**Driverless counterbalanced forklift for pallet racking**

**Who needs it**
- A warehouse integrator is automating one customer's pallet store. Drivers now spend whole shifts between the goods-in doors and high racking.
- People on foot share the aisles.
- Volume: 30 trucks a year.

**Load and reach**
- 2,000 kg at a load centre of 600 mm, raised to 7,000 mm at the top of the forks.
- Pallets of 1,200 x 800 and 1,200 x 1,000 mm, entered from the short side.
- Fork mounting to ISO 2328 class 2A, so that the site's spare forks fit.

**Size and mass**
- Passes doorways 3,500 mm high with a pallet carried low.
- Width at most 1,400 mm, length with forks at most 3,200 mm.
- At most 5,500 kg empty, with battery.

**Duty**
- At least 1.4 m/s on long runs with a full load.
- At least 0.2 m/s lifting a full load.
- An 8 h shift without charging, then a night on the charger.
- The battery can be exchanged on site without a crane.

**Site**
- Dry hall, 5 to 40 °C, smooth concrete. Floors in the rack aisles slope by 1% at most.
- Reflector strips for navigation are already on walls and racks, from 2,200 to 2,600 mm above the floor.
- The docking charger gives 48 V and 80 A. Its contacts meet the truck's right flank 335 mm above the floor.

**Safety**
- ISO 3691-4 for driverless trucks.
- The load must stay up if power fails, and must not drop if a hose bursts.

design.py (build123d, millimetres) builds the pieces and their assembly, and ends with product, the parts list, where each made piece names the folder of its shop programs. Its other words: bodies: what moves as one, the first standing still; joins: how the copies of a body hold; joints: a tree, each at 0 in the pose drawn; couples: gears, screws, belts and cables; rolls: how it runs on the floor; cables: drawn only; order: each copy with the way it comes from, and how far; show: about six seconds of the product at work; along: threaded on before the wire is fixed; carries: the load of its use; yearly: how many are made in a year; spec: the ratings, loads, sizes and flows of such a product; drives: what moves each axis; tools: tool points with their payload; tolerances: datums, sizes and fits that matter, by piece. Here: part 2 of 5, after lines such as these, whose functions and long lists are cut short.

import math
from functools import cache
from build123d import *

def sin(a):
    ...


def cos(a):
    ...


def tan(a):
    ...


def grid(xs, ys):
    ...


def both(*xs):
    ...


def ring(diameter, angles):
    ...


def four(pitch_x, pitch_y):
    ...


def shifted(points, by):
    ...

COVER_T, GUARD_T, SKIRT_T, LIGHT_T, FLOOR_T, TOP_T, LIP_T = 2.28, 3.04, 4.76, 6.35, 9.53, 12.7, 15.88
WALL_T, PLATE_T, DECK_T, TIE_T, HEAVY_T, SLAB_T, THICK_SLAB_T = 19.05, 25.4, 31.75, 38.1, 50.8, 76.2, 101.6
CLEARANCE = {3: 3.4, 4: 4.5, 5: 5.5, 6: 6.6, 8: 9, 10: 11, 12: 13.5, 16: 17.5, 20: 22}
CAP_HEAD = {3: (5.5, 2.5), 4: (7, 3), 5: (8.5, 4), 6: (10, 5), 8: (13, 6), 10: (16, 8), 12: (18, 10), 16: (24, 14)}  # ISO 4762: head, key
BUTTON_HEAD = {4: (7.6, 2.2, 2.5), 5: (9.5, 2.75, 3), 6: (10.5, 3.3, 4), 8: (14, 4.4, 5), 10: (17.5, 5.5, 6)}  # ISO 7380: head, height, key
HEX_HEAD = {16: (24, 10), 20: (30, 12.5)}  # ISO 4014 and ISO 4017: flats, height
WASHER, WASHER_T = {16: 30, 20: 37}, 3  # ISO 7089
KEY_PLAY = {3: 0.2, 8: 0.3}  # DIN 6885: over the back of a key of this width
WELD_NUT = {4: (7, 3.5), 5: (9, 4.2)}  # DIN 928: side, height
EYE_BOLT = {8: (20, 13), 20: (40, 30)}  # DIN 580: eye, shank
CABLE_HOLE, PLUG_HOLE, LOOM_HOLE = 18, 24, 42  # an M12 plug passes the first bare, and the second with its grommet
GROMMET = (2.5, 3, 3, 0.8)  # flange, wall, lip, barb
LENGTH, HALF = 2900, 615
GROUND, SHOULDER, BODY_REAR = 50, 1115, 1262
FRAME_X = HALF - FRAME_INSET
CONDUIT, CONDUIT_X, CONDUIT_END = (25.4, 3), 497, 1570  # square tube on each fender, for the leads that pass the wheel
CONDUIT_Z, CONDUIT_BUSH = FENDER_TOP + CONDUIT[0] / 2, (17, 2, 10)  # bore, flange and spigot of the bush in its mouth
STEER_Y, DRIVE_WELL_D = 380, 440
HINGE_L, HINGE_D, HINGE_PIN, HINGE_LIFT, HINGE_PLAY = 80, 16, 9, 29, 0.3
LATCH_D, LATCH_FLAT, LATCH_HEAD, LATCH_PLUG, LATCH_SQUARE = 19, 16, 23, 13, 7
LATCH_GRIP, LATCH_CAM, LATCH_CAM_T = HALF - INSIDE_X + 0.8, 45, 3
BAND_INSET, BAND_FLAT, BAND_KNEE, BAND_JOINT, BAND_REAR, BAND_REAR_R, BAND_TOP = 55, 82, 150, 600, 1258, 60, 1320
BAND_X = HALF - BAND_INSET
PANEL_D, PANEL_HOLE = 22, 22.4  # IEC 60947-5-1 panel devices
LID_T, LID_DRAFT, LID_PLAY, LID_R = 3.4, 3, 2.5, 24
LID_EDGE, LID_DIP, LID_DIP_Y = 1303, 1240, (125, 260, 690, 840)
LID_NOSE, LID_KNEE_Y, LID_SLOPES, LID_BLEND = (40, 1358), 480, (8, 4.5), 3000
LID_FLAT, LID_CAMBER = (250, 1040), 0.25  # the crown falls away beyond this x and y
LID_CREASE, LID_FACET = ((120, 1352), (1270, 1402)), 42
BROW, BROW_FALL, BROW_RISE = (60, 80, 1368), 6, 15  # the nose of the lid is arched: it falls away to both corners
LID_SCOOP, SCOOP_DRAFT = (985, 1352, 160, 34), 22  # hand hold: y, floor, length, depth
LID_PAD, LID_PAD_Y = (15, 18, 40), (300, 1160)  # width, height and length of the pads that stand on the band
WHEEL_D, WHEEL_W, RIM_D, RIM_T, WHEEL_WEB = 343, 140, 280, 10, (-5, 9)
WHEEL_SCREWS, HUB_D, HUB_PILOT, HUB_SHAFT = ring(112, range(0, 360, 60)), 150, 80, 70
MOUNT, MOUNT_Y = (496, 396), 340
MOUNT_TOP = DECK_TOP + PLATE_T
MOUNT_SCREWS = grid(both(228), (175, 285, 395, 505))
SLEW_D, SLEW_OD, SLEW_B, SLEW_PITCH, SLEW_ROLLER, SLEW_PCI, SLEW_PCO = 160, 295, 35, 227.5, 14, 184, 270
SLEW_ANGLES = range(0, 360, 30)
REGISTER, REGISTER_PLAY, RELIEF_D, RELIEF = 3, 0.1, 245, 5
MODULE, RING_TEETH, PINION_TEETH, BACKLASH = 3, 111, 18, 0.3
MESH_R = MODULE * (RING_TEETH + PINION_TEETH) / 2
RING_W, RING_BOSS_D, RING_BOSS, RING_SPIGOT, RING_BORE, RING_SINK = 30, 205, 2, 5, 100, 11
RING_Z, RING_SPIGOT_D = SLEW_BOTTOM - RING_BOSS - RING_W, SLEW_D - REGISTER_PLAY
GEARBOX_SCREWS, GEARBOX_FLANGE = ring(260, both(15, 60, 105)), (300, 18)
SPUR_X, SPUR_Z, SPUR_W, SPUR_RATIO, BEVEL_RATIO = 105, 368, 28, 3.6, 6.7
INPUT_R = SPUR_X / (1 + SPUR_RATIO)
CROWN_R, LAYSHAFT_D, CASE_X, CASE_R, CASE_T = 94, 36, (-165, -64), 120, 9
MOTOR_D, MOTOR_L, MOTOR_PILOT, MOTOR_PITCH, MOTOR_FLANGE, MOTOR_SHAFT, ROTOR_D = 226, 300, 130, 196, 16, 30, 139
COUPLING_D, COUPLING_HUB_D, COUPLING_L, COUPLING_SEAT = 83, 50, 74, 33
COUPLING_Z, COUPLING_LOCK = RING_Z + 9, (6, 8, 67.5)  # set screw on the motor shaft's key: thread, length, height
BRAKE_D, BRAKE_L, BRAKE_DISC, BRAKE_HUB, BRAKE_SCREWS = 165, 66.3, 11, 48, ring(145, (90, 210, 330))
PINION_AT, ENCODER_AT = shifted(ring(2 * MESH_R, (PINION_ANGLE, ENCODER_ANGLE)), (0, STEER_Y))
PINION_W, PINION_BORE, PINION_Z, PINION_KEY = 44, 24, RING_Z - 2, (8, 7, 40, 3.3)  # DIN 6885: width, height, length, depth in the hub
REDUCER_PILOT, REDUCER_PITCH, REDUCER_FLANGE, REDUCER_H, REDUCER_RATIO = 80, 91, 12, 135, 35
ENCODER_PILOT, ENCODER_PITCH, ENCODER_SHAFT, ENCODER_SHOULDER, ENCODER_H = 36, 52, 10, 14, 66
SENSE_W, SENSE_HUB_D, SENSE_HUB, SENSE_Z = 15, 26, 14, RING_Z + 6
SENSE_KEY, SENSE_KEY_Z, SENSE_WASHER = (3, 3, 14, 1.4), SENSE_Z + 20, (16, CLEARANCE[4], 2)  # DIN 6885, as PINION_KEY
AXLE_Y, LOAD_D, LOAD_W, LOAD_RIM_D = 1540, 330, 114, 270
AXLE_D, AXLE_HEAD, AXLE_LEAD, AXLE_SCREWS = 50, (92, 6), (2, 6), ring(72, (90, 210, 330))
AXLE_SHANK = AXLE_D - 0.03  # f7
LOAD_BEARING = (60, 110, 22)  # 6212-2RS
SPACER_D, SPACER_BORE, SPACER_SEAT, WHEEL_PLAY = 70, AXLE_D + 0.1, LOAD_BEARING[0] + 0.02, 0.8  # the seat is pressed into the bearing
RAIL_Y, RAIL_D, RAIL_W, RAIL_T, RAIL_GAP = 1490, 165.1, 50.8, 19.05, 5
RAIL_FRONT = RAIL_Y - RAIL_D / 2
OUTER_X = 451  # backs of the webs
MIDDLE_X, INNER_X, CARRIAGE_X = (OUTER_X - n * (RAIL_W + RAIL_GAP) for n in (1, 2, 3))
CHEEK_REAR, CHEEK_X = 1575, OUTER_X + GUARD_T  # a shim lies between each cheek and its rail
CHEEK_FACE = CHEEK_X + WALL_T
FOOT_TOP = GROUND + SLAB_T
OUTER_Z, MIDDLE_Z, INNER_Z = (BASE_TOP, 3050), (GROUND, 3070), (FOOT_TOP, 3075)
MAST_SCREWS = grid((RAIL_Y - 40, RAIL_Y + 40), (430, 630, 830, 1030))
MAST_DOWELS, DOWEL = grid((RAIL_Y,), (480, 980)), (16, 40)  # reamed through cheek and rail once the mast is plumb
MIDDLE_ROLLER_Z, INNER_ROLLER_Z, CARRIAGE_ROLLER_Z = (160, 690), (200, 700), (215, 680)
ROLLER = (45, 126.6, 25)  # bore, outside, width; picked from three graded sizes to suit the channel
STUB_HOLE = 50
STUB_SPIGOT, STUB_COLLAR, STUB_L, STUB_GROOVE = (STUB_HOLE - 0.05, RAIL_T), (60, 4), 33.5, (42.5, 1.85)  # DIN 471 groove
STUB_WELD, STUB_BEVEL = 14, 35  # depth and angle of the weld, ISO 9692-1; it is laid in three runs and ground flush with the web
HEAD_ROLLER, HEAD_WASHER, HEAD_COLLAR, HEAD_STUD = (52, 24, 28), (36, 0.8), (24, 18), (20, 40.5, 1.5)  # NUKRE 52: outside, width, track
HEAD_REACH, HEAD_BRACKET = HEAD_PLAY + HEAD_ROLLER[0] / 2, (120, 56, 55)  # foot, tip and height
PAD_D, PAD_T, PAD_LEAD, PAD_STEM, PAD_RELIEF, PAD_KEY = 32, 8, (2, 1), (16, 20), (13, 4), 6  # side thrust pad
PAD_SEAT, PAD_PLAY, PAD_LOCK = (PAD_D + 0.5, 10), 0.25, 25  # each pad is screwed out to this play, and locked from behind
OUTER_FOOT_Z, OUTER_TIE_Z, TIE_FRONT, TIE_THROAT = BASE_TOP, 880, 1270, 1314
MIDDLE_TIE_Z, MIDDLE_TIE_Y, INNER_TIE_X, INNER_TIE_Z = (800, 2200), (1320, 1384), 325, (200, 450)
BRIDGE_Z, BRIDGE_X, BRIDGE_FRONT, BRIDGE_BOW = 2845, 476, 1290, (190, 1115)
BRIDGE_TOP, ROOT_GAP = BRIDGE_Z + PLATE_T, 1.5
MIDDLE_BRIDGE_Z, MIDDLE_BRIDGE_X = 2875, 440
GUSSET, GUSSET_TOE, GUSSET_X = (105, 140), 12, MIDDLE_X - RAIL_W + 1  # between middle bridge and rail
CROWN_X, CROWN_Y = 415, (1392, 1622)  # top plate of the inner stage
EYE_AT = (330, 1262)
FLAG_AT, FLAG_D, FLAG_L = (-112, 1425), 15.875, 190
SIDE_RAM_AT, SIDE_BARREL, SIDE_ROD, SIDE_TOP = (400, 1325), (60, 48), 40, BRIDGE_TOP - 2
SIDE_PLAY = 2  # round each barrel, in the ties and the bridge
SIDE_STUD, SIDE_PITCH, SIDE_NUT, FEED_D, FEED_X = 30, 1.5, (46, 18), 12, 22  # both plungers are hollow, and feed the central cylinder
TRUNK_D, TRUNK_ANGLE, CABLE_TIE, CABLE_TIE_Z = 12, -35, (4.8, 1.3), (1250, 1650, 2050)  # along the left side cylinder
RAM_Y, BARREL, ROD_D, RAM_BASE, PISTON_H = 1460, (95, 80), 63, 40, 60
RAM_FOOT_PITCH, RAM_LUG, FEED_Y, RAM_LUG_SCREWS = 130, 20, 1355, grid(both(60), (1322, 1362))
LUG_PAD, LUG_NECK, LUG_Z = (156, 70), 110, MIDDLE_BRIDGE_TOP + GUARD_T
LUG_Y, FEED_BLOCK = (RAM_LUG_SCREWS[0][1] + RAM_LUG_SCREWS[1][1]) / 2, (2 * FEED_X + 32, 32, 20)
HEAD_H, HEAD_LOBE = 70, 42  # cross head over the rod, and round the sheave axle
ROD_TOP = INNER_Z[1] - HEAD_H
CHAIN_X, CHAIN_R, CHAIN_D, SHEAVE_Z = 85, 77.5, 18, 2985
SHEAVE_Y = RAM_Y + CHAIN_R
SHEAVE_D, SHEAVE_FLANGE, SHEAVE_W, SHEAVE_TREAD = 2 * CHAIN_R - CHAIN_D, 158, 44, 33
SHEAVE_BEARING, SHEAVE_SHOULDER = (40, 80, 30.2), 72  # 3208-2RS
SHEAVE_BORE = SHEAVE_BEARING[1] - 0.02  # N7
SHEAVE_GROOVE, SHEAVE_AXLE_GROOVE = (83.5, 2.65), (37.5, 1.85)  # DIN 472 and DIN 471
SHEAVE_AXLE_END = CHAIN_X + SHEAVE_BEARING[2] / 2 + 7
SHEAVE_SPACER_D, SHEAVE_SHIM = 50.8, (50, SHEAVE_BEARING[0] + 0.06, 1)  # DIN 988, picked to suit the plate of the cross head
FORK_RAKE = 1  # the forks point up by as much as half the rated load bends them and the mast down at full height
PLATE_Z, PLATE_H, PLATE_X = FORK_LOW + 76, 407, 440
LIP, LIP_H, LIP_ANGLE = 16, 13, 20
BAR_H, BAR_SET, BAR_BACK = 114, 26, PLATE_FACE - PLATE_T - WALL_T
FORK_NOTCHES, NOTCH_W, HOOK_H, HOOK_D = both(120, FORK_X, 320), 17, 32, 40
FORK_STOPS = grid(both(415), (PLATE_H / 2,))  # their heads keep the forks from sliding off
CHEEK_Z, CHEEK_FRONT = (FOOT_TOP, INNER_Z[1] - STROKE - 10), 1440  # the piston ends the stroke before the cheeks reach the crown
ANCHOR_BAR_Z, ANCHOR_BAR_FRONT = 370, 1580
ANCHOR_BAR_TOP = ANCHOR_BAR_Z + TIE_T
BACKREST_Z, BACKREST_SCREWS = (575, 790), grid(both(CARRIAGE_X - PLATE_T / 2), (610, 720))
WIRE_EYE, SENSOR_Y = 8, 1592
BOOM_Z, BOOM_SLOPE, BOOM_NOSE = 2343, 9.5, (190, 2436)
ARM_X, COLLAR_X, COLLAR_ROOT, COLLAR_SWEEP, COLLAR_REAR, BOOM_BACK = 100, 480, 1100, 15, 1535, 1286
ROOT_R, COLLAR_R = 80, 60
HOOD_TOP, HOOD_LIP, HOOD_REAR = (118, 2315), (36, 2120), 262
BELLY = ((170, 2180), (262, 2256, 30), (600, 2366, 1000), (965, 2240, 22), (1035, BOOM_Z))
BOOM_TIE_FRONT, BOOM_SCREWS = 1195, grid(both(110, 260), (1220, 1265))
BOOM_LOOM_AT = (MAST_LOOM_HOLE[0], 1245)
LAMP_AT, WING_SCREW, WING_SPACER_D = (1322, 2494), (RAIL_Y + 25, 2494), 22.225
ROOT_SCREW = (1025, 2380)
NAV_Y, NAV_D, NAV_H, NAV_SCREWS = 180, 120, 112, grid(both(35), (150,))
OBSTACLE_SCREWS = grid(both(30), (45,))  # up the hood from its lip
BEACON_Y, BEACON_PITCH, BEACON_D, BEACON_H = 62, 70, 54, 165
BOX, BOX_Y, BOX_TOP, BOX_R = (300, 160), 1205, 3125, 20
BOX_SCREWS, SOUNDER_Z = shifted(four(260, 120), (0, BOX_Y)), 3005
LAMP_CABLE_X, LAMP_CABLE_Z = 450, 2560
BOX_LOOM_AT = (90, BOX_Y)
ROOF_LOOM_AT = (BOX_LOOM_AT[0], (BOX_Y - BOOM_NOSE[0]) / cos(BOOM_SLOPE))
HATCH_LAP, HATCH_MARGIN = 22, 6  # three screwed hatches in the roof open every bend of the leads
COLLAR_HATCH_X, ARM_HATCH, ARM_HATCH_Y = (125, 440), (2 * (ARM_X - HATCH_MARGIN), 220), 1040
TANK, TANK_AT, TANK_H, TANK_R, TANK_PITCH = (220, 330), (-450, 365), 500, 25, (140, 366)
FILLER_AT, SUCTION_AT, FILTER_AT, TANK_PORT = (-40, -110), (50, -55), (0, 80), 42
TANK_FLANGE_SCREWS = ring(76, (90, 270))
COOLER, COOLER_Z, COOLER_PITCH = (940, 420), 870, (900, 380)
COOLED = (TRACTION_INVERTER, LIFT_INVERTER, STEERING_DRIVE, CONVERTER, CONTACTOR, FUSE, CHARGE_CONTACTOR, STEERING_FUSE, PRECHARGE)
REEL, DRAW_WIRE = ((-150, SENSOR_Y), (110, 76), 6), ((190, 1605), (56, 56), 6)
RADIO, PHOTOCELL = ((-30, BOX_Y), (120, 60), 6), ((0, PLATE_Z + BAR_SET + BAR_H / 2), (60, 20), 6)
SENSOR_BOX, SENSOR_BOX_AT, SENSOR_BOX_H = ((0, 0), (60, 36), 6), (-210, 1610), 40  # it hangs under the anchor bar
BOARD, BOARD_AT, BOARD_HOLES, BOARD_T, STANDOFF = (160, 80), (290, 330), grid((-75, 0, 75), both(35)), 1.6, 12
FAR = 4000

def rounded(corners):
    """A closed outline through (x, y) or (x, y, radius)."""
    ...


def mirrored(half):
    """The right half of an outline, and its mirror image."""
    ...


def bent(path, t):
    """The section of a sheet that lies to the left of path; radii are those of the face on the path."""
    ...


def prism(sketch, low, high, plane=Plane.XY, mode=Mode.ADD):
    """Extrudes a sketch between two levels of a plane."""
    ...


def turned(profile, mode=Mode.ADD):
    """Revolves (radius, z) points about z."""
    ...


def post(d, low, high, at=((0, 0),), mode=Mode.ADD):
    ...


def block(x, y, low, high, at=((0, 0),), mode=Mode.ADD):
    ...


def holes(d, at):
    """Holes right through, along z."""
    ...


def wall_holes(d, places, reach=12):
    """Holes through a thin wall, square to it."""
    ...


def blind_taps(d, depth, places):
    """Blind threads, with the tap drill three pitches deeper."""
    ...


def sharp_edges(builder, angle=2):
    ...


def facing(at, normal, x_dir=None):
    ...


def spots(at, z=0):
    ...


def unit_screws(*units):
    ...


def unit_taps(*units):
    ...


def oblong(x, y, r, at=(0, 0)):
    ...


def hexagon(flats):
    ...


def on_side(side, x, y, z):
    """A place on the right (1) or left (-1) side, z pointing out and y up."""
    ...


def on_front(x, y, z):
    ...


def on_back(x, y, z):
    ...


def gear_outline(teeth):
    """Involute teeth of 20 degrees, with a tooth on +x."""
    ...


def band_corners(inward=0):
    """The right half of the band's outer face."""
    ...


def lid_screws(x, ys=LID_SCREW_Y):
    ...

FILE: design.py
def lid_form(wall, bottom):
    """The solid of the lid: with wall 0 its inside, with LID_T its outside."""
    (y0, z0), (y1, z1) = LID_CREASE
    scoop_y, scoop_z, scoop_l, scoop_d = LID_SCOOP
    (front, low), rear, sink = LID_NOSE, BAND_REAR + 20, LID_T - wall
    knee = low + (LID_KNEE_Y - front) * tan(LID_SLOPES[0])
    with BuildPart() as form:
        extrude(Pos(0, 0, bottom) * rounded(mirrored(band_corners(-LID_PLAY - wall - (BAND_TOP - bottom) * tan(LID_DRAFT)))), amount=300, dir=(0, 0, 1), taper=LID_DRAFT)
        crown = [(front, low - sink), (LID_KNEE_Y, knee - sink, LID_BLEND), (rear, knee + (rear - LID_KNEE_Y) * tan(LID_SLOPES[1]) - sink), (rear, bottom), (front, bottom)]
        prism(rounded(crown), -HALF, HALF, Plane.YZ, Mode.INTERSECT)
        for s in (1, -1):  # shoulder facets that widen toward the mast
            normal = Vector(s * tan(LID_FACET), -(z1 - z0) / (y1 - y0), 1)
            split(bisect_by=Plane((s * BAND_X, y0, z0), z_dir=normal).offset(-sink), keep=Keep.BOTTOM)
            brow = Plane((s * BROW[0], *BROW[1:]), z_dir=(s * tan(BROW_FALL), -tan(BROW_RISE), 1))
            split(bisect_by=brow.offset(-sink), keep=Keep.BOTTOM)
        top = Plane((0, LID_FLAT[1], knee + (LID_FLAT[1] - LID_KNEE_Y) * tan(LID_SLOPES[1]) - sink), x_dir=(1, 0, 0), z_dir=(0, -sin(LID_SLOPES[1]), cos(LID_SLOPES[1])))
        for fall in (Pos(LID_FLAT[0]) * Rot(0, LID_CAMBER, 0), Pos(-LID_FLAT[0]) * Rot(0, -LID_CAMBER, 0), Rot(-LID_CAMBER, 0, 0)):
            split(bisect_by=Plane(top.location * fall), keep=Keep.BOTTOM)
        fillet([e for e in sharp_edges(form) if e.bounding_box().min.Z > BAND_TOP], LID_R - sink)
        wider = sink * (1 / cos(SCOOP_DRAFT) - tan(SCOOP_DRAFT))
        with BuildPart(mode=Mode.PRIVATE) as scoops:  # hand holds
            for s in (1, -1):
                floor = oblong(4 * scoop_d + 2 * wider, scoop_l + 2 * wider, 25 + wider, (s * (BAND_X + scoop_d), scoop_y))
                extrude(Pos(0, 0, scoop_z - sink) * floor, amount=130, dir=(0, 0, 1), taper=-SCOOP_DRAFT)
            fillet(scoops.edges().group_by(Axis.Z)[0], 14 + sink)
        add(scoops.part, mode=Mode.SUBTRACT)
        fillet(form.edges(Select.NEW), 10 - sink)
    return form.part


def lid_edge():
    """The lower edge of the lid from the side: it dips over the front half of the band."""
    return [(0, LID_EDGE), *[(y, z, 30) for y, z in zip(LID_DIP_Y, (LID_EDGE, LID_DIP, LID_DIP, LID_EDGE))], (2 * BAND_REAR, LID_EDGE)]


def make_lid():
    """Its z is square to the crown, on which it lies to be trimmed."""
    with BuildPart() as shell:
        add(lid_form(LID_T, LID_DIP - 2))
        add(lid_form(0, LID_DIP - 4), mode=Mode.SUBTRACT)
        prism(rounded([*lid_edge(), (2 * BAND_REAR, SHOULDER), (0, SHOULDER)]), -HALF, HALF, Plane.YZ, Mode.SUBTRACT)
        wall_holes(CLEARANCE[6], lid_screws(BAND_X))
    with BuildPart() as lid:
        add(shell.part, rotation=(-LID_SLOPES[1], 0, 0))
    return lid.part


LID_PAD_SECTION = [(0, 0), (-LID_PAD[1] * tan(LID_DRAFT), LID_PAD[1]), (-LID_PAD[0], LID_PAD[1]), (-LID_PAD[0], 0)]


def make_lid_pad():
    """Glued to the lid's leaning wall, at x = 0."""
    with BuildPart() as pad:
        prism(rounded(LID_PAD_SECTION), -LID_PAD[2] / 2, LID_PAD[2] / 2)
    return pad.part


# ================================================================ boom and radio box
COLLAR_CORNER = COLLAR_ROOT + (COLLAR_X - ARM_X) * tan(COLLAR_SWEEP)
ARM_INSIDE = ARM_X - COVER_T
ROOF = Plane((0, *BOOM_NOSE), x_dir=(1, 0, 0), z_dir=(0, -sin(BOOM_SLOPE), cos(BOOM_SLOPE)))
HOOD_FACE = Plane((0, *HOOD_LIP), x_dir=(1, 0, 0), z_dir=(0, HOOD_LIP[1] - HOOD_TOP[1], HOOD_TOP[0] - HOOD_LIP[0]))


def roof_z(y):
    return BOOM_NOSE[1] + (y - BOOM_NOSE[0]) * tan(BOOM_SLOPE)


def boom_line(front, rear, inward=0):
    """The right side of the boom from above: arm, root, collar."""
    drop = inward / cos(COLLAR_SWEEP) - inward * tan(COLLAR_SWEEP)
    return [(ARM_X - inward, front), (ARM_X - inward, COLLAR_ROOT + drop, ROOT_R + inward), (COLLAR_X - inward, COLLAR_CORNER + drop, COLLAR_R - inward), (COLLAR_X - inward, rear)]


@cache
def make_right_boom_side():
    side = [HOOD_LIP, *BELLY, (COLLAR_REAR, BOOM_Z, 20), (COLLAR_REAR, roof_z(COLLAR_REAR), 20), BOOM_NOSE, (BOOM_NOSE[0], HOOD_TOP[1]), (*HOOD_TOP, 25)]
    with BuildPart() as panel:
        prism(bent(boom_line(0, COLLAR_REAR + 10), COVER_T), HOOD_LIP[1] - 10, BRIDGE_Z)
        prism(rounded(side), 0, HALF, Plane.YZ, Mode.INTERSECT)
        wall_holes(PANEL_HOLE, [on_side(1, COLLAR_X, *LAMP_AT)])
        wall_holes(CLEARANCE[8] + 1.5, [on_side(1, COLLAR_X, *WING_SCREW)])
        wall_holes(CLEARANCE[5], [on_side(1, ARM_X, *ROOT_SCREW)])
    return panel.part


def make_left_boom_side():
    with BuildPart() as panel:
        add(mirror(make_right_boom_side(), Plane.YZ, mode=Mode.PRIVATE))
    return panel.part


def on_roof(corners):
    """From the truck's plan onto the slope of the roof."""
    return [(c[0], (c[1] - BOOM_NOSE[0]) / cos(BOOM_SLOPE), *c[2:]) for c in corners]


def collar_hatch(inset, side=1):
    """Its corners, so far inside its edge."""
    inner, outer = COLLAR_HATCH_X[0] + inset, COLLAR_HATCH_X[1] - inset
    front = [(x, COLLAR_ROOT + (x - ARM_X) * tan(COLLAR_SWEEP) + (HATCH_MARGIN + inset) / cos(COLLAR_SWEEP)) for x in (inner, outer)]
    return on_roof([(side * x, y) for x, y in (*front, *grid((outer, inner), (BOOM_BACK - HATCH_MARGIN - inset,)))])


def arm_hatch(inset):
    x, y = (size / 2 - inset for size in ARM_HATCH)
    return on_roof(shifted([(-x, -y), (x, -y), (x, y), (-x, y)], (0, ARM_HATCH_Y)))


def hatches(inset):
    return [collar_hatch(inset), collar_hatch(inset, -1), arm_hatch(inset)]


HATCH_SCREWS = [corner for corners in hatches(HATCH_LAP / 2) for corner in corners]


def hatch(corners):
    with BuildPart() as plate:
        prism(rounded([(*corner, 8) for corner in corners(0)]), -COVER_T / 2, COVER_T / 2)
        holes(CLEARANCE[5], corners(HATCH_LAP / 2))
    return plate.part


def make_collar_hatch():
    """The right one, and turned over the left."""
    return hatch(collar_hatch)


def make_arm_hatch():
    return hatch(arm_hatch)


def make_boom_roof():
    """Sketched on its own slope, from the nose."""
    with BuildPart() as roof:
        prism(rounded(mirrored(on_roof(boom_line(BOOM_NOSE[0], BOOM_BACK + COVER_T)))), 0, COVER_T)
        for corners in hatches(HATCH_LAP):
            prism(rounded([(*corner, 15) for corner in corners]), 0, COVER_T, mode=Mode.SUBTRACT)
        holes(CLEARANCE[5], HATCH_SCREWS)
        holes(CLEARANCE[4], grid(both(BEACON_PITCH / 2), (BEACON_Y,)))
        holes(CABLE_HOLE, [(0, BEACON_Y)])
        holes(LOOM_HOLE, [ROOF_LOOM_AT])
    return roof.part


def make_boom_floor():
    with BuildPart() as floor:
        prism(rounded(mirrored(boom_line(BELLY[-1][0], BOOM_BACK + COVER_T, COVER_T))), 0, FLOOR_T)
        holes(8, BOOM_SCREWS)
        holes(LOOM_HOLE, [BOOM_LOOM_AT])
    return floor.part


def make_boom_back():
    with BuildPart() as back:
        prism(rounded(mirrored([(COLLAR_X - COVER_T, BOOM_Z + FLOOR_T), (COLLAR_X - COVER_T, roof_z(BOOM_BACK))])), 0, COVER_T)
        holes(PLUG_HOLE, grid(both(LAMP_CABLE_X), (LAMP_CABLE_Z,)))
    return back.part


def make_boom_belly():
    with BuildPart() as belly:
        prism(bent(BELLY, COVER_T), -ARM_INSIDE, ARM_INSIDE, Plane.YZ)
    return belly.part


def make_sensor_hood():
    """Shelf for the navigation scanner, and visor over the obstacle scanner."""
    with BuildPart() as hood:
        prism(bent([(HOOD_REAR, HOOD_TOP[1]), (*HOOD_TOP, 25), HOOD_LIP], COVER_T), -ARM_INSIDE, ARM_INSIDE, Plane.YZ)
        wall_holes(CLEARANCE[5], spots(NAV_SCREWS, HOOD_TOP[1]) + [HOOD_FACE.location * p for p in spots(OBSTACLE_SCREWS)])
    return hood.part


def make_wing_spacer():
    with BuildPart() as spacer:
        post(WING_SPACER_D, 0, COLLAR_X - COVER_T - OUTER_X)
        holes(CLEARANCE[8], [(0, 0)])
    return spacer.part


def hoop(size, r):
    """A wall rolled round four corners, with its seam in the middle of the back."""
    x, y = size[0] / 2, size[1] / 2
    return bent([(-0.2, y), (-x, y, r), (-x, -y, r), (x, -y, r), (x, y, r), (0.2, y)], COVER_T)


def make_radio_box():
    with BuildPart() as wall:
        prism(hoop(BOX, BOX_R + COVER_T), 0, BOX_TOP - COVER_T - BRIDGE_TOP)
        wall_holes(PANEL_HOLE, [on_front(0, -BOX[1] / 2, SOUNDER_Z - BRIDGE_TOP), on_back(FLAG_AT[0], BOX[1] / 2, SOUNDER_Z + 25 - BRIDGE_TOP)])
    return wall.part


def make_radio_box_top():
    with BuildPart() as top:
        prism(oblong(*BOX, BOX_R + COVER_T), 0, COVER_T)
        holes(PANEL_HOLE, [(0, -BOX[1] / 4)])
    return top.part


def make_radio_box_foot():
    x, y = (v - 2 * COVER_T for v in BOX)
    with BuildPart() as foot:
        prism(oblong(x, y, BOX_R), 0, LIGHT_T)
        prism(oblong(x - 66, y - 50, 10), 0, LIGHT_T, mode=Mode.SUBTRACT)
        holes(6, shifted(BOX_SCREWS, (0, -BOX_Y)))
    return foot.part


# ================================================================ oil tank and cooling plate
def make_tank_floor():
    with BuildPart() as floor:
        prism(oblong(TANK[0] + 14, TANK_PITCH[1] + 28, 20), 0, SKIRT_T)
        holes(CLEARANCE[8], four(*TANK_PITCH))
    return floor.part


def make_tank_wall():
    with BuildPart() as wall:
        prism(hoop(TANK, TANK_R), 0, TANK_H)
    return wall.part


def make_tank_top():
    with BuildPart() as top:
        prism(oblong(TANK[0] + 10, TANK[1] + 10, TANK_R + 5), 0, LIGHT_T)
        holes(TANK_PORT, [FILLER_AT, SUCTION_AT, FILTER_AT])
        holes(5, [p for at in (FILLER_AT, SUCTION_AT, FILTER_AT) for p in shifted(TANK_FLANGE_SCREWS, at)])
    return top.part


def make_cooling_plate():
    with BuildPart() as plate:
        prism(oblong(*COOLER, 10, (0, COOLER_Z)), 0, TOP_T)
        holes(CLEARANCE[10], shifted(four(*COOLER_PITCH), (0, COOLER_Z)))
        unit_taps(*COOLED)
    return plate.part


def make_output_board():
    with BuildPart() as board:
        block(*BOARD, 0, BOARD_T)
        holes(3.2, BOARD_HOLES)
    return board.part


# ================================================================ mast
def rail(low, high):
    """A channel with the back of its web on y = 0."""
    block(RAIL_D, RAIL_W, low, high, [(0, RAIL_W / 2)])
    block(RAIL_D - 2 * RAIL_T, RAIL_W, low, high, [(0, RAIL_T + RAIL_W / 2)], Mode.SUBTRACT)


def make_outer_rail():
    with BuildPart() as channel:
        rail(*OUTER_Z)
        wall_holes(16, [on_front(y - RAIL_Y, 0, z) for y, z in MAST_SCREWS], RAIL_T)
        wall_holes(DOWEL[0], [on_front(y - RAIL_Y, 0, z) for y, z in MAST_DOWELS], RAIL_T)
        wall_holes(8, [on_front(x, 0, WING_SCREW[1]) for x in both(WING_SCREW[0] - RAIL_Y)], RAIL_T)
    return channel.part


def make_middle_rail():
    with BuildPart() as channel:
        rail(*MIDDLE_Z)
        wall_holes(STUB_HOLE, [on_front(0, 0, z) for z in MIDDLE_ROLLER_Z], RAIL_T)
    return channel.part


def make_inner_rail():
    with BuildPart() as channel:
        rail(*INNER_Z)
        wall_holes(STUB_HOLE, [on_front(0, 0, z) for z in INNER_ROLLER_Z], RAIL_T)
    return channel.part


def outer_throat():
    """The back of an outer tie, from the rail's flange round the middle stage's ties."""
    x = MIDDLE_X + 5
    return [(x, RAIL_FRONT), (x, RAIL_FRONT - 12), (x - (RAIL_FRONT - 12 - TIE_THROAT), TIE_THROAT, 20)]


def side_rams():
    return grid(both(SIDE_RAM_AT[0]), SIDE_RAM_AT[1:])


def outer_tie(front, t):
    prism(rounded(mirrored([(OUTER_X, front, 25), (OUTER_X, RAIL_FRONT), *outer_throat()])), 0, t)


def make_outer_foot():
    with BuildPart() as foot:
        outer_tie(TIE_FRONT, TIE_T)
        holes(CLEARANCE[12], side_rams())
    return foot.part


def make_outer_tie():
    with BuildPart() as tie:
        outer_tie(TIE_FRONT, TIE_T)
        holes(SIDE_BARREL[0] + 2 * SIDE_PLAY, side_rams())
    return tie.part


def make_boom_tie():
    with BuildPart() as tie:
        outer_tie(BOOM_TIE_FRONT, HEAVY_T)
        holes(SIDE_BARREL[0] + 2 * SIDE_PLAY, side_rams())
        holes(CLEARANCE[8], BOOM_SCREWS)
        holes(LOOM_HOLE + 8, [BOOM_LOOM_AT])  # the boom floor's grommet goes up through it
    return tie.part


def make_outer_bridge():
    """Wraps the outer rails and bows forward under the radio box."""
    with BuildPart() as bridge:
        prism(rounded(mirrored([(*BRIDGE_BOW, 60), (BRIDGE_X, BRIDGE_FRONT - 20, 30), (BRIDGE_X, CHEEK_REAR), *[(OUTER_X + ROOT_GAP, y) for y in (CHEEK_REAR, RAIL_FRONT)], *outer_throat()])), 0, PLATE_T)
        holes(SIDE_BARREL[0] + 2 * SIDE_PLAY, side_rams())
        holes(20, grid(both(EYE_AT[0]), EYE_AT[1:]))
        holes(CLEARANCE[6], BOX_SCREWS)
        holes(LOOM_HOLE, [BOX_LOOM_AT])
        unit_taps(RADIO)
    return bridge.part


def make_head_bracket():
    """Sketched in y and z from the rear flange of an outer rail, to which it is welded through. Its roller keeps the middle stage off the side cylinders."""
    foot, tip, high = HEAD_BRACKET
    with BuildPart() as bracket:
        prism(rounded([(0, -foot / 2), (high, -tip / 2, 15), (high, tip / 2, 15), (0, foot / 2)]), 0, WALL_T)
        holes(HEAD_COLLAR[0], [(HEAD_REACH, 0)])
    return bracket.part


def make_middle_foot():
    """Passes under the inner rails and carries the central cylinder."""
    x = MIDDLE_X - RAIL_T
    with BuildPart() as foot:
        prism(rounded(mirrored([(100, RAM_Y - 55, 60), (280, RAIL_Y - 45, 60), (x, RAIL_Y - 45), (x, RAIL_Y + 45)])), 0, SLAB_T)
        blind_taps(12, 26, spots(grid(both(RAM_FOOT_PITCH / 2), (RAM_Y,)), SLAB_T))
    return foot.part


def middle_throat():
    """The back of a middle tie, from the rail's flange round the inner stage's tie."""
    x, knee, back = MIDDLE_X - RAIL_W, RAIL_FRONT - 6, MIDDLE_TIE_Y[1]
    return [(MIDDLE_X, RAIL_FRONT), (x, RAIL_FRONT), (x, knee), (x - (knee - back), back)]


def make_middle_tie():
    front, knee = MIDDLE_TIE_Y[0], RAIL_FRONT - 10
    with BuildPart() as tie:
        prism(rounded(mirrored([(MIDDLE_X - (knee - front), front, 25), (MIDDLE_X, knee), *middle_throat()])), 0, TIE_T)
    return tie.part


def make_middle_bridge():
    clear = RAIL_FRONT - 5
    with BuildPart() as bridge:
        prism(rounded(mirrored([(MIDDLE_BRIDGE_X, BRIDGE_FRONT + 4, 20), (MIDDLE_BRIDGE_X, clear), (MIDDLE_X, clear), *middle_throat()])), 0, DECK_T)
        holes(SIDE_STUD + 2, side_rams())
        holes(10, RAM_LUG_SCREWS)
    return bridge.part


def make_bridge_gusset():
    """Sketched in y and z from the corner between bridge and rail."""
    length, high = GUSSET
    with BuildPart() as gusset:
        prism(rounded([(0, 0), (0, high), (-GUSSET_TOE, high), (-length, GUSSET_TOE), (-length, 0)]), 0, WALL_T)
    return gusset.part


def make_lug_shim():
    """Made up from several thicknesses to suit the welded frame; drawn as one."""
    with BuildPart() as shim:
        prism(oblong(*LUG_PAD, 10, (0, LUG_Y)), 0, GUARD_T)
        holes(CLEARANCE[10], RAM_LUG_SCREWS)
    return shim.part


def make_inner_tie():
    with BuildPart() as tie:
        prism(rounded(mirrored([(INNER_TIE_X, z, 10) for z in INNER_TIE_Z])), 0, WALL_T)
    return tie.part


def make_inner_crown():
    front, back = CROWN_Y
    with BuildPart() as crown:
        prism(rounded(mirrored([(CROWN_X, front, 20), (CROWN_X, CHEEK_REAR + 8, 20), (CARRIAGE_X - 30, CHEEK_REAR + 8, 15), (CARRIAGE_X - 70, front + 120, 25), (160, front + 120, 25), (120, back, 20)])), 0, PLATE_T)
        holes(CLEARANCE[16], [(0, RAM_Y)])
    return crown.part


def make_cross_head():
    """Sketched in y and z: it bears on the rod's end and holds the sheave axle behind it."""
    front, step, back, low = RAM_Y - ROD_D / 2 - 8, RAM_Y + ROD_D / 2 + 4, SHEAVE_Y + HEAD_LOBE, SHEAVE_Z - HEAD_LOBE
    with BuildPart() as head:
        prism(rounded([(front, ROD_TOP), (step, ROD_TOP), (step, low, 30), (back, low, 30), (back, INNER_Z[1]), (front, INNER_Z[1])]), -SLAB_T / 2, SLAB_T / 2)
        holes(SHEAVE_BEARING[0], [(SHEAVE_Y, SHEAVE_Z)])
        chamfer(head.edges(Select.LAST).sort_by(Axis.Z)[-1], 1)
        wall_holes(CLEARANCE[16], [facing((RAM_Y, ROD_TOP, 0), (0, 1, 0))], HEAD_H)
    return head.part


def make_reference_rod():
    with BuildPart() as rod:
        post(FLAG_D, -FLAG_L, 0)
    return rod.part


STUB_SEAT, STUB_D = STUB_COLLAR[1] + ROLLER[2], ROLLER[0] - 0.01


def make_roller_stub():
    """Its spigot locates it in a web or cheek, and the deep weld from behind takes the whole roller load; z = 0 is the face that the collar seats on."""
    (spigot, depth), (collar, lift), (groove, width), r = STUB_SPIGOT, STUB_COLLAR, STUB_GROOVE, STUB_D / 2
    with BuildPart() as stub:
        turned([(0, -depth), (spigot / 2 - STUB_WELD * tan(STUB_BEVEL), -depth), (spigot / 2, STUB_WELD - depth), (spigot / 2, 0), (collar / 2, 0), (collar / 2, lift), (r, lift), (r, STUB_L - 0.5), (r - 0.5, STUB_L), (0, STUB_L)])
        turned([(groove / 2, STUB_SEAT), (r + 1, STUB_SEAT), (r + 1, STUB_SEAT + width), (groove / 2, STUB_SEAT + width)], Mode.SUBTRACT)
        post(PAD_SEAT[0], STUB_L - PAD_SEAT[1], STUB_L, mode=Mode.SUBTRACT)
        holes(PAD_STEM[0], [(0, 0)])
    return stub.part


def make_thrust_pad():
    """Runs greased on the next web; z = 0 is its face. A hex key sets it from behind, with the mast whole."""
    (d, length), (relief, width), (lead, drop) = PAD_STEM, PAD_RELIEF, PAD_LEAD
    end, neck = -PAD_T - length, -PAD_T - width
    with BuildPart() as pad:
        turned([(0, end), (relief / 2, end), (d / 2, end + (d - relief) / 2), (d / 2, neck), (relief / 2, neck), (relief / 2, -PAD_T), (PAD_D / 2, -PAD_T), (PAD_D / 2, -drop), (PAD_D / 2 - lead, 0), (0, 0)])
        prism(hexagon(PAD_KEY + 0.1), end, 0, mode=Mode.SUBTRACT)
    return pad.part


SHEAVE_SEAT = SHEAVE_BEARING[2] / 2

def make_chain_sheave():
    r, flange, half, tread, bore = SHEAVE_D / 2, SHEAVE_FLANGE / 2, SHEAVE_W / 2, SHEAVE_TREAD / 2, SHEAVE_BORE / 2
    groove, width = SHEAVE_GROOVE
    with BuildPart() as sheave:
        turned([(SHEAVE_SHOULDER / 2, -half), (flange, -half), (flange, -tread), (r, -tread), (r, tread), (flange, tread), (flange, half), (bore + 0.5, half), (bore, half - 0.5), (bore, -SHEAVE_SEAT), (SHEAVE_SHOULDER / 2, -SHEAVE_SEAT)])
        post(groove, SHEAVE_SEAT, SHEAVE_SEAT + width, mode=Mode.SUBTRACT)
    return sheave.part


def make_sheave_axle():
    r, (groove, width), seat = SHEAVE_BEARING[0] / 2 - 0.005, SHEAVE_AXLE_GROOVE, CHAIN_X + SHEAVE_SEAT
    with BuildPart() as axle:
        turned([(0, 0), (r, 0), (r, seat), (groove / 2, seat), (groove / 2, seat + width), (r, seat + width), (r, SHEAVE_AXLE_END - 1), (r - 1, SHEAVE_AXLE_END), (0, SHEAVE_AXLE_END)])
        mirror(about=Plane.XY)
    return axle.part


def sleeve(d, bore, length):
    with BuildPart() as tube:
        post(d, 0, length)
        holes(bore, [(0, 0)])
    return tube.part


SHEAVE_SPACER = (SHEAVE_SPACER_D, SHEAVE_BEARING[0] + 0.5, CHAIN_X - SHEAVE_SEAT - SHEAVE_SHIM[2] - SLAB_T / 2)


def make_sheave_spacer():
    return sleeve(*SHEAVE_SPACER)


# ================================================================ carriage
RAKED = Pos(0, BAR_BACK, FOOT_TOP) * Rot(FORK_RAKE, 0, 0) * Pos(0, -BAR_BACK, -FOOT_TOP)


def raked_back(z):
    """Where the back of the bars lies at this height."""
    return BAR_BACK - (z - FOOT_TOP) * tan(FORK_RAKE)


def make_carriage_cheek():
    low, high = CHEEK_Z
    with BuildPart() as cheek:
        prism(rounded([(CHEEK_FRONT, low, 20), (BAR_BACK, low), (raked_back(high), high), (CHEEK_FRONT, high, 20)]), 0, PLATE_T)
        holes(STUB_HOLE, grid((RAIL_Y,), CARRIAGE_ROLLER_Z))
        mouths = [(RAKED * Pos(0, BAR_BACK, z)).position for x, z in BACKREST_SCREWS if x > 0]
        blind_taps(10, 22, [facing((mouth.Y, mouth.Z, PLATE_T / 2), (cos(FORK_RAKE), sin(FORK_RAKE), 0)) for mouth in mouths])
    return cheek.part


def make_carriage_bar():
    with BuildPart() as bar:
        block(2 * PLATE_X, BAR_H, 0, WALL_T, [(0, BAR_H / 2)])
        holes(PHOTOCELL[2], shifted(four(*PHOTOCELL[1]), (0, BAR_H / 2)))
    return bar.part


LIP_RUN = (PLATE_T - LIP) / tan(LIP_ANGLE)


def make_fork_plate():
    """Face on z = 0. Its upper and lower edges are the bevelled lips of an ISO 2328 class 2 carriage."""
    section = [(0, 0), (PLATE_H, 0), (PLATE_H, LIP), (PLATE_H - LIP_RUN, PLATE_T), (LIP_RUN, PLATE_T), (0, LIP)]
    with BuildPart() as plate:
        prism(rounded(section), -PLATE_X, PLATE_X, Plane.YZ)
        prism(oblong(2 * PLATE_X - 140, PLATE_H - 2 * (BAR_H + BAR_SET) + 30, 20, (0, PLATE_H / 2)), 0, PLATE_T, mode=Mode.SUBTRACT)
        block(NOTCH_W, 2 * LIP_H, 0, PLATE_T, grid(FORK_NOTCHES, (PLATE_H,)), Mode.SUBTRACT)
        holes(12, FORK_STOPS)
    return plate.part


def make_anchor_bar():
    with BuildPart() as bar:
        prism(rounded(mirrored([(CARRIAGE_X - PLATE_T, y) for y in (ANCHOR_BAR_FRONT, raked_back(ANCHOR_BAR_TOP))])), 0, TIE_T)
        holes(CLEARANCE[20], grid(both(CHAIN_X), (SHEAVE_Y + CHAIN_R,)))
        blind_taps(SENSOR_BOX[2], 12, [facing((x, y, 0), (0, 0, -1)) for x, y in shifted(unit_screws(SENSOR_BOX), SENSOR_BOX_AT)])
        blind_taps(WIRE_EYE, 16, [facing((*DRAW_WIRE[0], 0), (0, 0, -1))])
    return bar.part


def make_backrest():
    with BuildPart() as rest:
        prism(rounded(mirrored([(PLATE_X, z, 15) for z in BACKREST_Z])), 0, FLOOR_T)
        holes(CLEARANCE[10], BACKREST_SCREWS)
    return rest.part


# ================================================================ drive unit and load wheels
def make_mounting_plate():
    with BuildPart() as plate:
        prism(oblong(*MOUNT, 20, (0, MOUNT_Y - STEER_Y)), 0, PLATE_T)
        post(SLEW_OD + REGISTER_PLAY, 0, REGISTER, mode=Mode.SUBTRACT)  # centres the slewing ring
        post(RELIEF_D, 0, RELIEF, mode=Mode.SUBTRACT)
        pinion, encoder = shifted((PINION_AT, ENCODER_AT), (0, -STEER_Y))
        holes(MOTOR_PILOT + REGISTER_PLAY, [(0, 0)])
        holes(REDUCER_PILOT, [pinion])
        holes(ENCODER_PILOT, [encoder])
        holes(10, ring(SLEW_PCO, SLEW_ANGLES))
        holes(12, four(MOTOR_PITCH, MOTOR_PITCH))
        holes(8, shifted(four(REDUCER_PITCH, REDUCER_PITCH), pinion))
        holes(5, shifted(ring(ENCODER_PITCH, (0, 180)), encoder))
        holes(CLEARANCE[16], shifted(MOUNT_SCREWS, (0, -STEER_Y)))
    return plate.part


def make_ring_gear():
    seat, spigot = RING_W + RING_BOSS, RING_SPIGOT_D / 2
    with BuildPart() as gear:
        turned([(0, 0), (MESH_R, 0), (MESH_R, RING_W), (RING_BOSS_D / 2, RING_W), (RING_BOSS_D / 2, seat), (spigot, seat), (spigot, seat + RING_SPIGOT - 1), (spigot - 1, seat + RING_SPIGOT), (0, seat + RING_SPIGOT)])
        turned([(0, 0), (RING_BORE / 2 + 1, 0), (RING_BORE / 2, 1), (RING_BORE / 2, FAR), (0, FAR)], Mode.SUBTRACT)
        holes(CLEARANCE[10], ring(SLEW_PCI, SLEW_ANGLES))
        post(CAP_HEAD[10][0] + 2, 0, RING_SINK, ring(SLEW_PCI, SLEW_ANGLES), Mode.SUBTRACT)
        holes(12, GEARBOX_SCREWS)
        prism(gear_outline(RING_TEETH), -1, 2 * RING_W, mode=Mode.INTERSECT)
    return gear.part


def keyed_bore(bore, key):
    """With a DIN 6885 keyway toward +x."""
    width, _, _, depth = key
    holes(bore, [(0, 0)])
    block(bore / 2 + depth, width, -FAR, FAR, [((bore / 2 + depth) / 2, 0)], Mode.SUBTRACT)


def make_steering_pinion():
    with BuildPart() as pinion:
        prism(gear_outline(PINION_TEETH), 0, PINION_W)
        keyed_bore(PINION_BORE, PINION_KEY)
    return pinion.part


def make_encoder_pinion():
    """Keyed to the encoder's shaft, and drawn against its shoulder by an end screw."""
    top = SENSE_W + SENSE_HUB
    with BuildPart() as pinion:
        prism(gear_outline(PINION_TEETH), 0, SENSE_W)
        post(SENSE_HUB_D, SENSE_W, top)
        keyed_bore(ENCODER_SHAFT, SENSE_KEY)
        turned([(0, top), (ENCODER_SHAFT / 2 + 0.5, top), (ENCODER_SHAFT / 2, top - 0.5), (0, top - 0.5)], Mode.SUBTRACT)
    return pinion.part


WHEEL_GAP = FRAME_X - CHEEK_FACE
LOAD_X, AXLE_X = FRAME_X - WHEEL_GAP / 2, FRAME_X + LIP_T
AXLE_L = AXLE_X - CHEEK_X - 1
SPACER_T = (WHEEL_GAP - LOAD_W) / 2 - WHEEL_PLAY


def make_load_axle():
    r, (head, t), (lead, run) = AXLE_SHANK / 2, AXLE_HEAD, AXLE_LEAD
    with BuildPart() as axle:
        turned([(0, -AXLE_L), (r - lead, -AXLE_L), (r, run - AXLE_L), (r, 0), (head / 2, 0), (head / 2, t - 1), (head / 2 - 1, t), (0, t)])
        holes(CLEARANCE[8], AXLE_SCREWS)
    return axle.part


def make_wheel_spacer():
    """A flanged bush that stays in its bearing, so that the wheel goes in as one piece; z = 0 is the bearing's face."""
    bore, seat, depth = SPACER_BORE / 2, SPACER_SEAT / 2, LOAD_BEARING[2]
    with BuildPart() as bush:
        turned([(bore + 1, -depth), (seat - 1, -depth), (seat, 1 - depth), (seat, 0), (SPACER_D / 2, 0), (SPACER_D / 2, SPACER_T), (bore + 1, SPACER_T), (bore, SPACER_T - 1), (bore, 1 - depth)])
    return bush.part


# ================================================================ bought: fasteners, bearings and fittings
@cache
def make_screw(standard, d, length):
    with BuildPart() as screw:
        shank = [(0, -length), (d / 2 - 0.5, -length), (d / 2, 0.5 - length), (d / 2, 0)]
        if standard in ("ISO4014", "ISO4017"):
            flats, high = HEX_HEAD[d]
            turned([*shank, (0, 0)])
            prism(hexagon(flats), 0, high)
        elif standard == "ISO4026":
            turned([*shank, (0, 0)])
            prism(hexagon(d / 2), -d / 2, 0, mode=Mode.SUBTRACT)
        elif standard == "ISO4762":
            head, key = CAP_HEAD[d]
            turned([*shank, (head / 2, 0), (head / 2, 0.9 * d), (head / 2 - 0.1 * d, d), (0, d)])
            prism(hexagon(key), 0.45 * d, d, mode=Mode.SUBTRACT)
        else:
            head, high, key = BUTTON_HEAD[d]
            turned([*shank, (head / 2, 0), (head / 2, 0.15 * high), (0.44 * head, 0.5 * high), (0.62 * key, high), (0, high)])
            prism(hexagon(key), 0.3 * high, high, mode=Mode.SUBTRACT)
    return screw.part


@cache
def make_nut(d, flats, high):
    with BuildPart() as nut:
        prism(hexagon(flats), 0, high)
        holes(d, [(0, 0)])
    return nut.part


@cache
def make_circlip(groove, t, wide, lug, gap):
    """Sprung into its groove, thinning toward the lugs at -y; wide and lug are negative in a bore."""
    sizes = sorted([(groove + 1.6 * wide, 0.2 * wide), (groove, 0)])
    eyes = grid(both(gap / 2 + abs(lug) / 2), (-math.sqrt((groove / 2 + lug / 2) ** 2 - (gap / 2 + abs(lug) / 2) ** 2),))
    with BuildPart() as clip:
        for (d, y), mode in zip(reversed(sizes), (Mode.ADD, Mode.SUBTRACT)):
            post(d, 0, t, [(0, y)], mode)
        post(abs(lug) - 0.2, 0, t, eyes)
        holes(0.37 * abs(lug), eyes)
        block(gap, groove, 0, t, [(0, -groove / 2)], Mode.SUBTRACT)
    return clip.part


@cache
def make_bearing_ring(size, outer):
    """The row of balls is drawn as a ridge on the inner ring."""
    bore, outside, width = size
    pitch, ball, play = (bore + outside) / 4, width / 5, 0.03 * outer
    track = [(pitch + play, width / 2), (pitch + play, ball + play), (pitch + ball + 2 * play, 0), (pitch + play, -ball - play), (pitch + play, -width / 2)]
    r, edge = (outside / 2, -1) if outer else (bore / 2, 0.6)
    with BuildPart() as race:
        turned([*track, (r + edge, -width / 2), (r, abs(edge) - width / 2), (r, width / 2 - abs(edge)), (r + edge, width / 2)])
    return race.part


def make_weld_nut(d):
    side, high = WELD_NUT[d]
    with BuildPart() as nut:
        block(side, side, 0, high)
        holes(d, [(0, 0)])
    return nut.part


def make_washer(d):
    return sleeve(WASHER[d], d + 1, WASHER_T)


def make_eye_bolt(d):
    eye, shank = EYE_BOLT[d]
    with BuildPart() as bolt:
        turned([(0, -shank), (d / 2 - 1, -shank), (d / 2, 1 - shank), (d / 2, 0), (eye / 2, 0), (eye / 2, 0.15 * eye), (eye / 8, 0.35 * eye), (0, 0.35 * eye)])
        with Locations(Location((0, 0, 0.875 * eye), (90, 0, 0))):
            Torus(0.7 * eye, 0.2 * eye)
    return bolt.part


def make_grommet(d, t, blind=False):
    """For a hole d in a plate t; a blind one is a plug."""
    (flange, wall, lip, barb), r = GROMMET, d / 2
    with BuildPart() as grommet:
        turned([(r - wall, lip), (r + flange, lip, 0.8), (r + flange, 0), (r, 0), (r, -t), (r + barb, -t), (r - barb, -t - lip), (r - wall, -t - lip)])
        if blind:
            post(d - wall, 0, lip)
    return grommet.part


def make_conduit_bush():
    (side, wall), (bore, flange, spigot) = CONDUIT, CONDUIT_BUSH
    with BuildPart() as bush:
        prism(oblong(side, side, wall + 1), 0, flange)
        prism(oblong(side - 2 * wall, side - 2 * wall, 1), -spigot, 0)
        holes(bore, [(0, 0)])
    return bush.part


def make_dowel():
    d, length = DOWEL
    with BuildPart() as pin:
        post(d, 0, length)
        chamfer(pin.edges().filter_by(GeomType.CIRCLE), d / 10)
    return pin.part


TRUNK_REACH = (SIDE_BARREL[0] + TRUNK_D) / 2


def make_cable_tie():
    """Round a side cylinder's barrel and the trunk, which lies toward +x."""
    width, t = CABLE_TIE
    angle = math.degrees(math.acos((SIDE_BARREL[0] - TRUNK_D) / 2 / TRUNK_REACH))
    with BuildPart() as tie:
        for more, mode in ((2 * t, Mode.ADD), (0, Mode.SUBTRACT)):
            barrel, trunk = SIDE_BARREL[0] + more, TRUNK_D + more
            straights = rounded([*ring(barrel, (angle, -angle)), *shifted(ring(trunk, (-angle, angle)), (TRUNK_REACH, 0))])
            prism(disc(barrel) + straights + disc(trunk, (TRUNK_REACH, 0)), 0, width, mode=mode)
        block(6, 5, -1.5, width + 1.5, [(0, -SIDE_BARREL[0] / 2 - 3)])  # head
    return tie.part


def make_buffer(size):
    with BuildPart() as buffer:
        block(*size[:2], 0, size[2])
    return buffer.part


def make_standoff():
    with BuildPart() as standoff:
        prism(hexagon(5.5), 0, STANDOFF)
        post(3, -6, 0)
        post(3, STANDOFF - 8, STANDOFF, mode=Mode.SUBTRACT)
    return standoff.part


def make_key(bore, key):
    """DIN 6885 A, its width at the low end of h9."""
    width, high, length, depth = key
    back = bore / 2 + depth - KEY_PLAY[width]
    with BuildPart() as bar:
        prism(oblong(width - 0.03, length, width / 2 - 0.03), back - high, back, Plane.YZ)
    return bar.part


def make_pinion_washer():
    return sleeve(36, CLEARANCE[10], 3)


@cache
def make_hinge_half(upper):
    """A weld-on lift-off hinge, with the rib that is welded toward +x."""
    r, way = HINGE_D / 2, 1 if upper else -1
    with BuildPart() as half:
        turned([(0, 0), (r, 0), (r, way * HINGE_L / 2, 5), (0, way * HINGE_L / 2)])
        block(r + HINGE_PLAY, 8, *sorted((0, way * (HINGE_L / 2 - 6))), [((r + HINGE_PLAY) / 2, 0)])
        post(HINGE_PIN + 0.2 * upper, 0, HINGE_LIFT + upper, mode=Mode.SUBTRACT if upper else Mode.ADD)
    return half.part


LATCH_L = 30


def make_latch_barrel():
    with BuildPart() as barrel:
        post(LATCH_D, -LATCH_L, 0)
        block(LATCH_D, LATCH_FLAT, -LATCH_L, 0, mode=Mode.INTERSECT)
        turned([(0, 0), (LATCH_HEAD / 2, 0), (LATCH_HEAD / 2, 1.5), (LATCH_HEAD / 2 - 1, 2.5), (0, 2.5)])
        holes(LATCH_PLUG + 0.1, [(0, 0)])
        post(LATCH_PLUG + 2.1, 0, 3, mode=Mode.SUBTRACT)
    return barrel.part


def make_latch_plug():
    with BuildPart() as plug:
        post(LATCH_PLUG, -LATCH_GRIP, 0.05)
        post(LATCH_PLUG + 2, 0.05, 2.5)
        post(LATCH_PLUG + 2, -LATCH_GRIP, -LATCH_L - 0.05)
        block(LATCH_SQUARE, LATCH_SQUARE, 0.2 - LATCH_GRIP - LATCH_CAM_T, -LATCH_GRIP)
        block(2.3, 8, -8, 3, mode=Mode.SUBTRACT)
        post(5, -FAR, 12 - LATCH_GRIP, mode=Mode.SUBTRACT)
    return plug.part


def make_latch_cam():
    with BuildPart() as cam:
        prism(oblong(LATCH_CAM + 9, 18, 5, ((LATCH_CAM - 9) / 2, 0)), -LATCH_GRIP - LATCH_CAM_T, -LATCH_GRIP)
        block(LATCH_SQUARE + 0.1, LATCH_SQUARE + 0.1, -FAR, 0, mode=Mode.SUBTRACT)
    return cam.part


# ================================================================ bought: drive unit and wheels
AXLE_Z = WHEEL_D / 2
HUB_BACK = WHEEL_WEB[0] - 20
BEVEL_R = CROWN_R / BEVEL_RATIO
CROWN_FACE = -SPUR_X + BEVEL_R + 0.5
HUB_AXIS = Plane.YZ.shift_origin((0, 0, AXLE_Z))


def disc(d, at=(0, 0)):
    with BuildSketch() as circle:
        with Locations(at):
            Circle(d / 2)
    return circle.sketch


def make_gearbox_housing():
    (flange, t), (back, front), spur_r = GEARBOX_FLANGE, CASE_X, SPUR_X - INPUT_R
    top = RING_Z - t
    with BuildPart() as housing:
        post(flange, top, RING_Z)
        post(RING_BORE - 0.06, RING_Z, RING_Z + 8)
        with BuildSketch(Plane.XY.offset(SPUR_Z - CASE_T - 3)):
            Circle(INPUT_R + 2 * CASE_T)
            with Locations((-SPUR_X, 0)):
                Circle(spur_r + CASE_T + 2)
            Rectangle(SPUR_X, 2 * INPUT_R + 4 * CASE_T, align=(Align.MAX, Align.CENTER))
        extrude(amount=top - SPUR_Z + CASE_T + 3)
        prism(rounded(mirrored([(CASE_R - 15, 20), (55, SPUR_Z - AXLE_Z)])), back + 5, -WHEEL_W / 2 - 5, HUB_AXIS)  # leg
        prism(disc(2 * CASE_R), back, front, HUB_AXIS)
        prism(disc(HUB_D - 14), front, HUB_BACK - 0.1, HUB_AXIS)  # holds the hub's taper rollers and lip seal
        post(2 * spur_r + 4, SPUR_Z - 0.1, SPUR_Z + SPUR_W + 0.1, [(-SPUR_X, 0)], Mode.SUBTRACT)
        post(2 * INPUT_R + 4, SPUR_Z - 0.1, SPUR_Z + SPUR_W + 0.1, mode=Mode.SUBTRACT)
        post(MOTOR_SHAFT + 12.1, SPUR_Z, FAR, mode=Mode.SUBTRACT)
        post(LAYSHAFT_D + 0.1, AXLE_Z, SPUR_Z, [(-SPUR_X, 0)], Mode.SUBTRACT)
        prism(disc(2 * (CASE_R - CASE_T)), back + 15, front - CASE_T + 0.1, HUB_AXIS, Mode.SUBTRACT)
        prism(disc(HUB_SHAFT + 0.1), back + 6, 0, HUB_AXIS, Mode.SUBTRACT)
        post(CLEARANCE[12], top, RING_Z, GEARBOX_SCREWS, Mode.SUBTRACT)
    return housing.part


def shaft_key(low, high, play=0, mode=Mode.ADD, d=MOTOR_SHAFT, width=8):
    """The DIN 6885 key of a motor shaft."""
    reach = (d + width) / 2 - 1 + play
    block(width + play, reach, low, high, [(0, reach / 2)], mode)


def make_gearbox_input():
    with BuildPart() as pinion:
        post(2 * INPUT_R - 0.5, SPUR_Z, SPUR_Z + SPUR_W)
        post(MOTOR_SHAFT + 12, SPUR_Z + SPUR_W, COUPLING_Z)
        post(MOTOR_SHAFT, COUPLING_Z, COUPLING_Z + COUPLING_SEAT)
        shaft_key(COUPLING_Z + 2, COUPLING_Z + COUPLING_SEAT - 2)
    return pinion.part


KEY_BACK = (MOTOR_SHAFT + 8) / 2 - 1


def make_motor_coupling():
    """It takes up the offset between the fixed motor and the gearbox that steers. Two hubs and their sleeve, drawn as one."""
    with BuildPart() as coupling:
        post(COUPLING_HUB_D, 0, COUPLING_L)
        post(COUPLING_D, 13, COUPLING_L - 13)
        holes(MOTOR_SHAFT, [(0, 0)])
        shaft_key(0, COUPLING_L, 0.04, Mode.SUBTRACT)
        wall_holes(COUPLING_LOCK[0], [on_back(0, COUPLING_HUB_D / 2, COUPLING_LOCK[2])])
    return coupling.part


def make_gearbox_layshaft():
    """Spur wheel and bevel pinion."""
    with BuildPart() as shaft:
        post(2 * (SPUR_X - INPUT_R) - 0.5, SPUR_Z, SPUR_Z + SPUR_W)
        post(LAYSHAFT_D, AXLE_Z + CROWN_R + 18, SPUR_Z)
        post(2 * BEVEL_R, AXLE_Z + CROWN_R - 15, AXLE_Z + CROWN_R + 18)
    return shaft.part


def make_gearbox_hub():
    """Crown wheel, shaft and wheel flange, along z."""
    with BuildPart() as hub:
        post(HUB_SHAFT, CASE_X[0] + 7, HUB_BACK)
        post(2 * CROWN_R + 28, CROWN_FACE, CASE_X[1] - CASE_T)
        post(HUB_D, HUB_BACK, WHEEL_WEB[0])
        post(HUB_PILOT, WHEEL_WEB[0], WHEEL_WEB[1] - 2)
        post(12, HUB_BACK, 0, WHEEL_SCREWS, Mode.SUBTRACT)
    return hub.part


def make_drive_rim():
    (back, front), r, half = WHEEL_WEB, RIM_D / 2, WHEEL_W / 2
    with BuildPart() as rim:
        turned([(HUB_PILOT / 2, back), (r - RIM_T, back, 8), (r - RIM_T, -half), (r, -half), (r, half), (r - RIM_T, half), (r - RIM_T, front, 8), (HUB_PILOT / 2, front)])
        holes(CLEARANCE[12], WHEEL_SCREWS)
    return rim.part


@cache
def make_tyre(d, rim, width):
    with BuildPart() as tyre:
        turned([(rim / 2, -width / 2), (d / 2, 4 - width / 2, 6), (d / 2, width / 2 - 4, 6), (rim / 2, width / 2)])
    return tyre.part


def make_load_rim():
    _, outside, width = LOAD_BEARING
    half, r, seat = LOAD_W / 2, LOAD_RIM_D / 2, (outside - 0.04) / 2  # P7
    with BuildPart() as rim:
        turned([(outside / 2 - 6, 0), (outside / 2 - 6, half - width), (seat, half - width), (seat, half), (outside / 2 + 16, half), (outside / 2 + 20, 14), (r - 16, 14), (r - 12, half), (r, half), (r, 0)])
        mirror(about=Plane.XY)
    return rim.part


def make_slew_outer_ring():
    p, h, c = SLEW_PITCH / 2 + 0.1, SLEW_ROLLER * 0.7, SLEW_B / 2
    with BuildPart() as race:
        turned([(p, 0), (SLEW_OD / 2, 0), (SLEW_OD / 2, SLEW_B - 1), (SLEW_OD / 2 - 1, SLEW_B), (p, SLEW_B), (p, c + h), (p + h, c), (p, c - h)])
        holes(CLEARANCE[10], ring(SLEW_PCO, SLEW_ANGLES))
        post(17.5, 0, RING_SINK, ring(SLEW_PCO, SLEW_ANGLES), Mode.SUBTRACT)
    return race.part


def make_slew_inner_ring():
    p, h, c = SLEW_PITCH / 2, SLEW_ROLLER * 0.7, SLEW_B / 2
    with BuildPart() as race:
        turned([(SLEW_D / 2, 0), (p, 0), (p, c - h), (p + h, c), (p, c + h), (p, SLEW_B), (SLEW_D / 2, SLEW_B)])
        holes(10, ring(SLEW_PCI, SLEW_ANGLES))
    return race.part


ROTOR_Z, MOTOR_BOX_Z = (60, 240), 195


def make_traction_stator():
    with BuildPart() as stator:
        turned([(0, 0), (MOTOR_D / 2, 0), (MOTOR_D / 2, MOTOR_L, 10), (0, MOTOR_L)])
        with PolarLocations(MOTOR_D / 2, 20, 9), Locations((0, 0, MOTOR_L / 2)):
            Box(16, 14, MOTOR_L - 90, mode=Mode.SUBTRACT)  # between the cooling ribs
        prism(oblong(MOTOR_D + 4, MOTOR_D + 4, 18), 0, MOTOR_FLANGE)
        post(MOTOR_PILOT, -5, 0)
        block(50, 110, MOTOR_BOX_Z - 40, MOTOR_BOX_Z + 40, [(-125, 0)])  # terminal box
        post(ROTOR_D + 1, ROTOR_Z[0] - 0.1, ROTOR_Z[1] + 0.1, mode=Mode.SUBTRACT)
        holes(MOTOR_SHAFT + 10.1, [(0, 0)])
        holes(CLEARANCE[12], four(MOTOR_PITCH, MOTOR_PITCH))
        post(8, MOTOR_L - 20, MOTOR_L, BRAKE_SCREWS, Mode.SUBTRACT)
    return stator.part


def make_traction_rotor():
    end = COUPLING_Z + COUPLING_L - COUPLING_SEAT - MOUNT_TOP
    with BuildPart() as rotor:
        post(MOTOR_SHAFT, end, MOTOR_L + 40)
        post(MOTOR_SHAFT + 10, -5, MOTOR_L)
        post(ROTOR_D, *ROTOR_Z)
        shaft_key(end + 2, end + COUPLING_SEAT - 2)
        shaft_key(MOTOR_L + 2, MOTOR_L + 30)
    return rotor.part
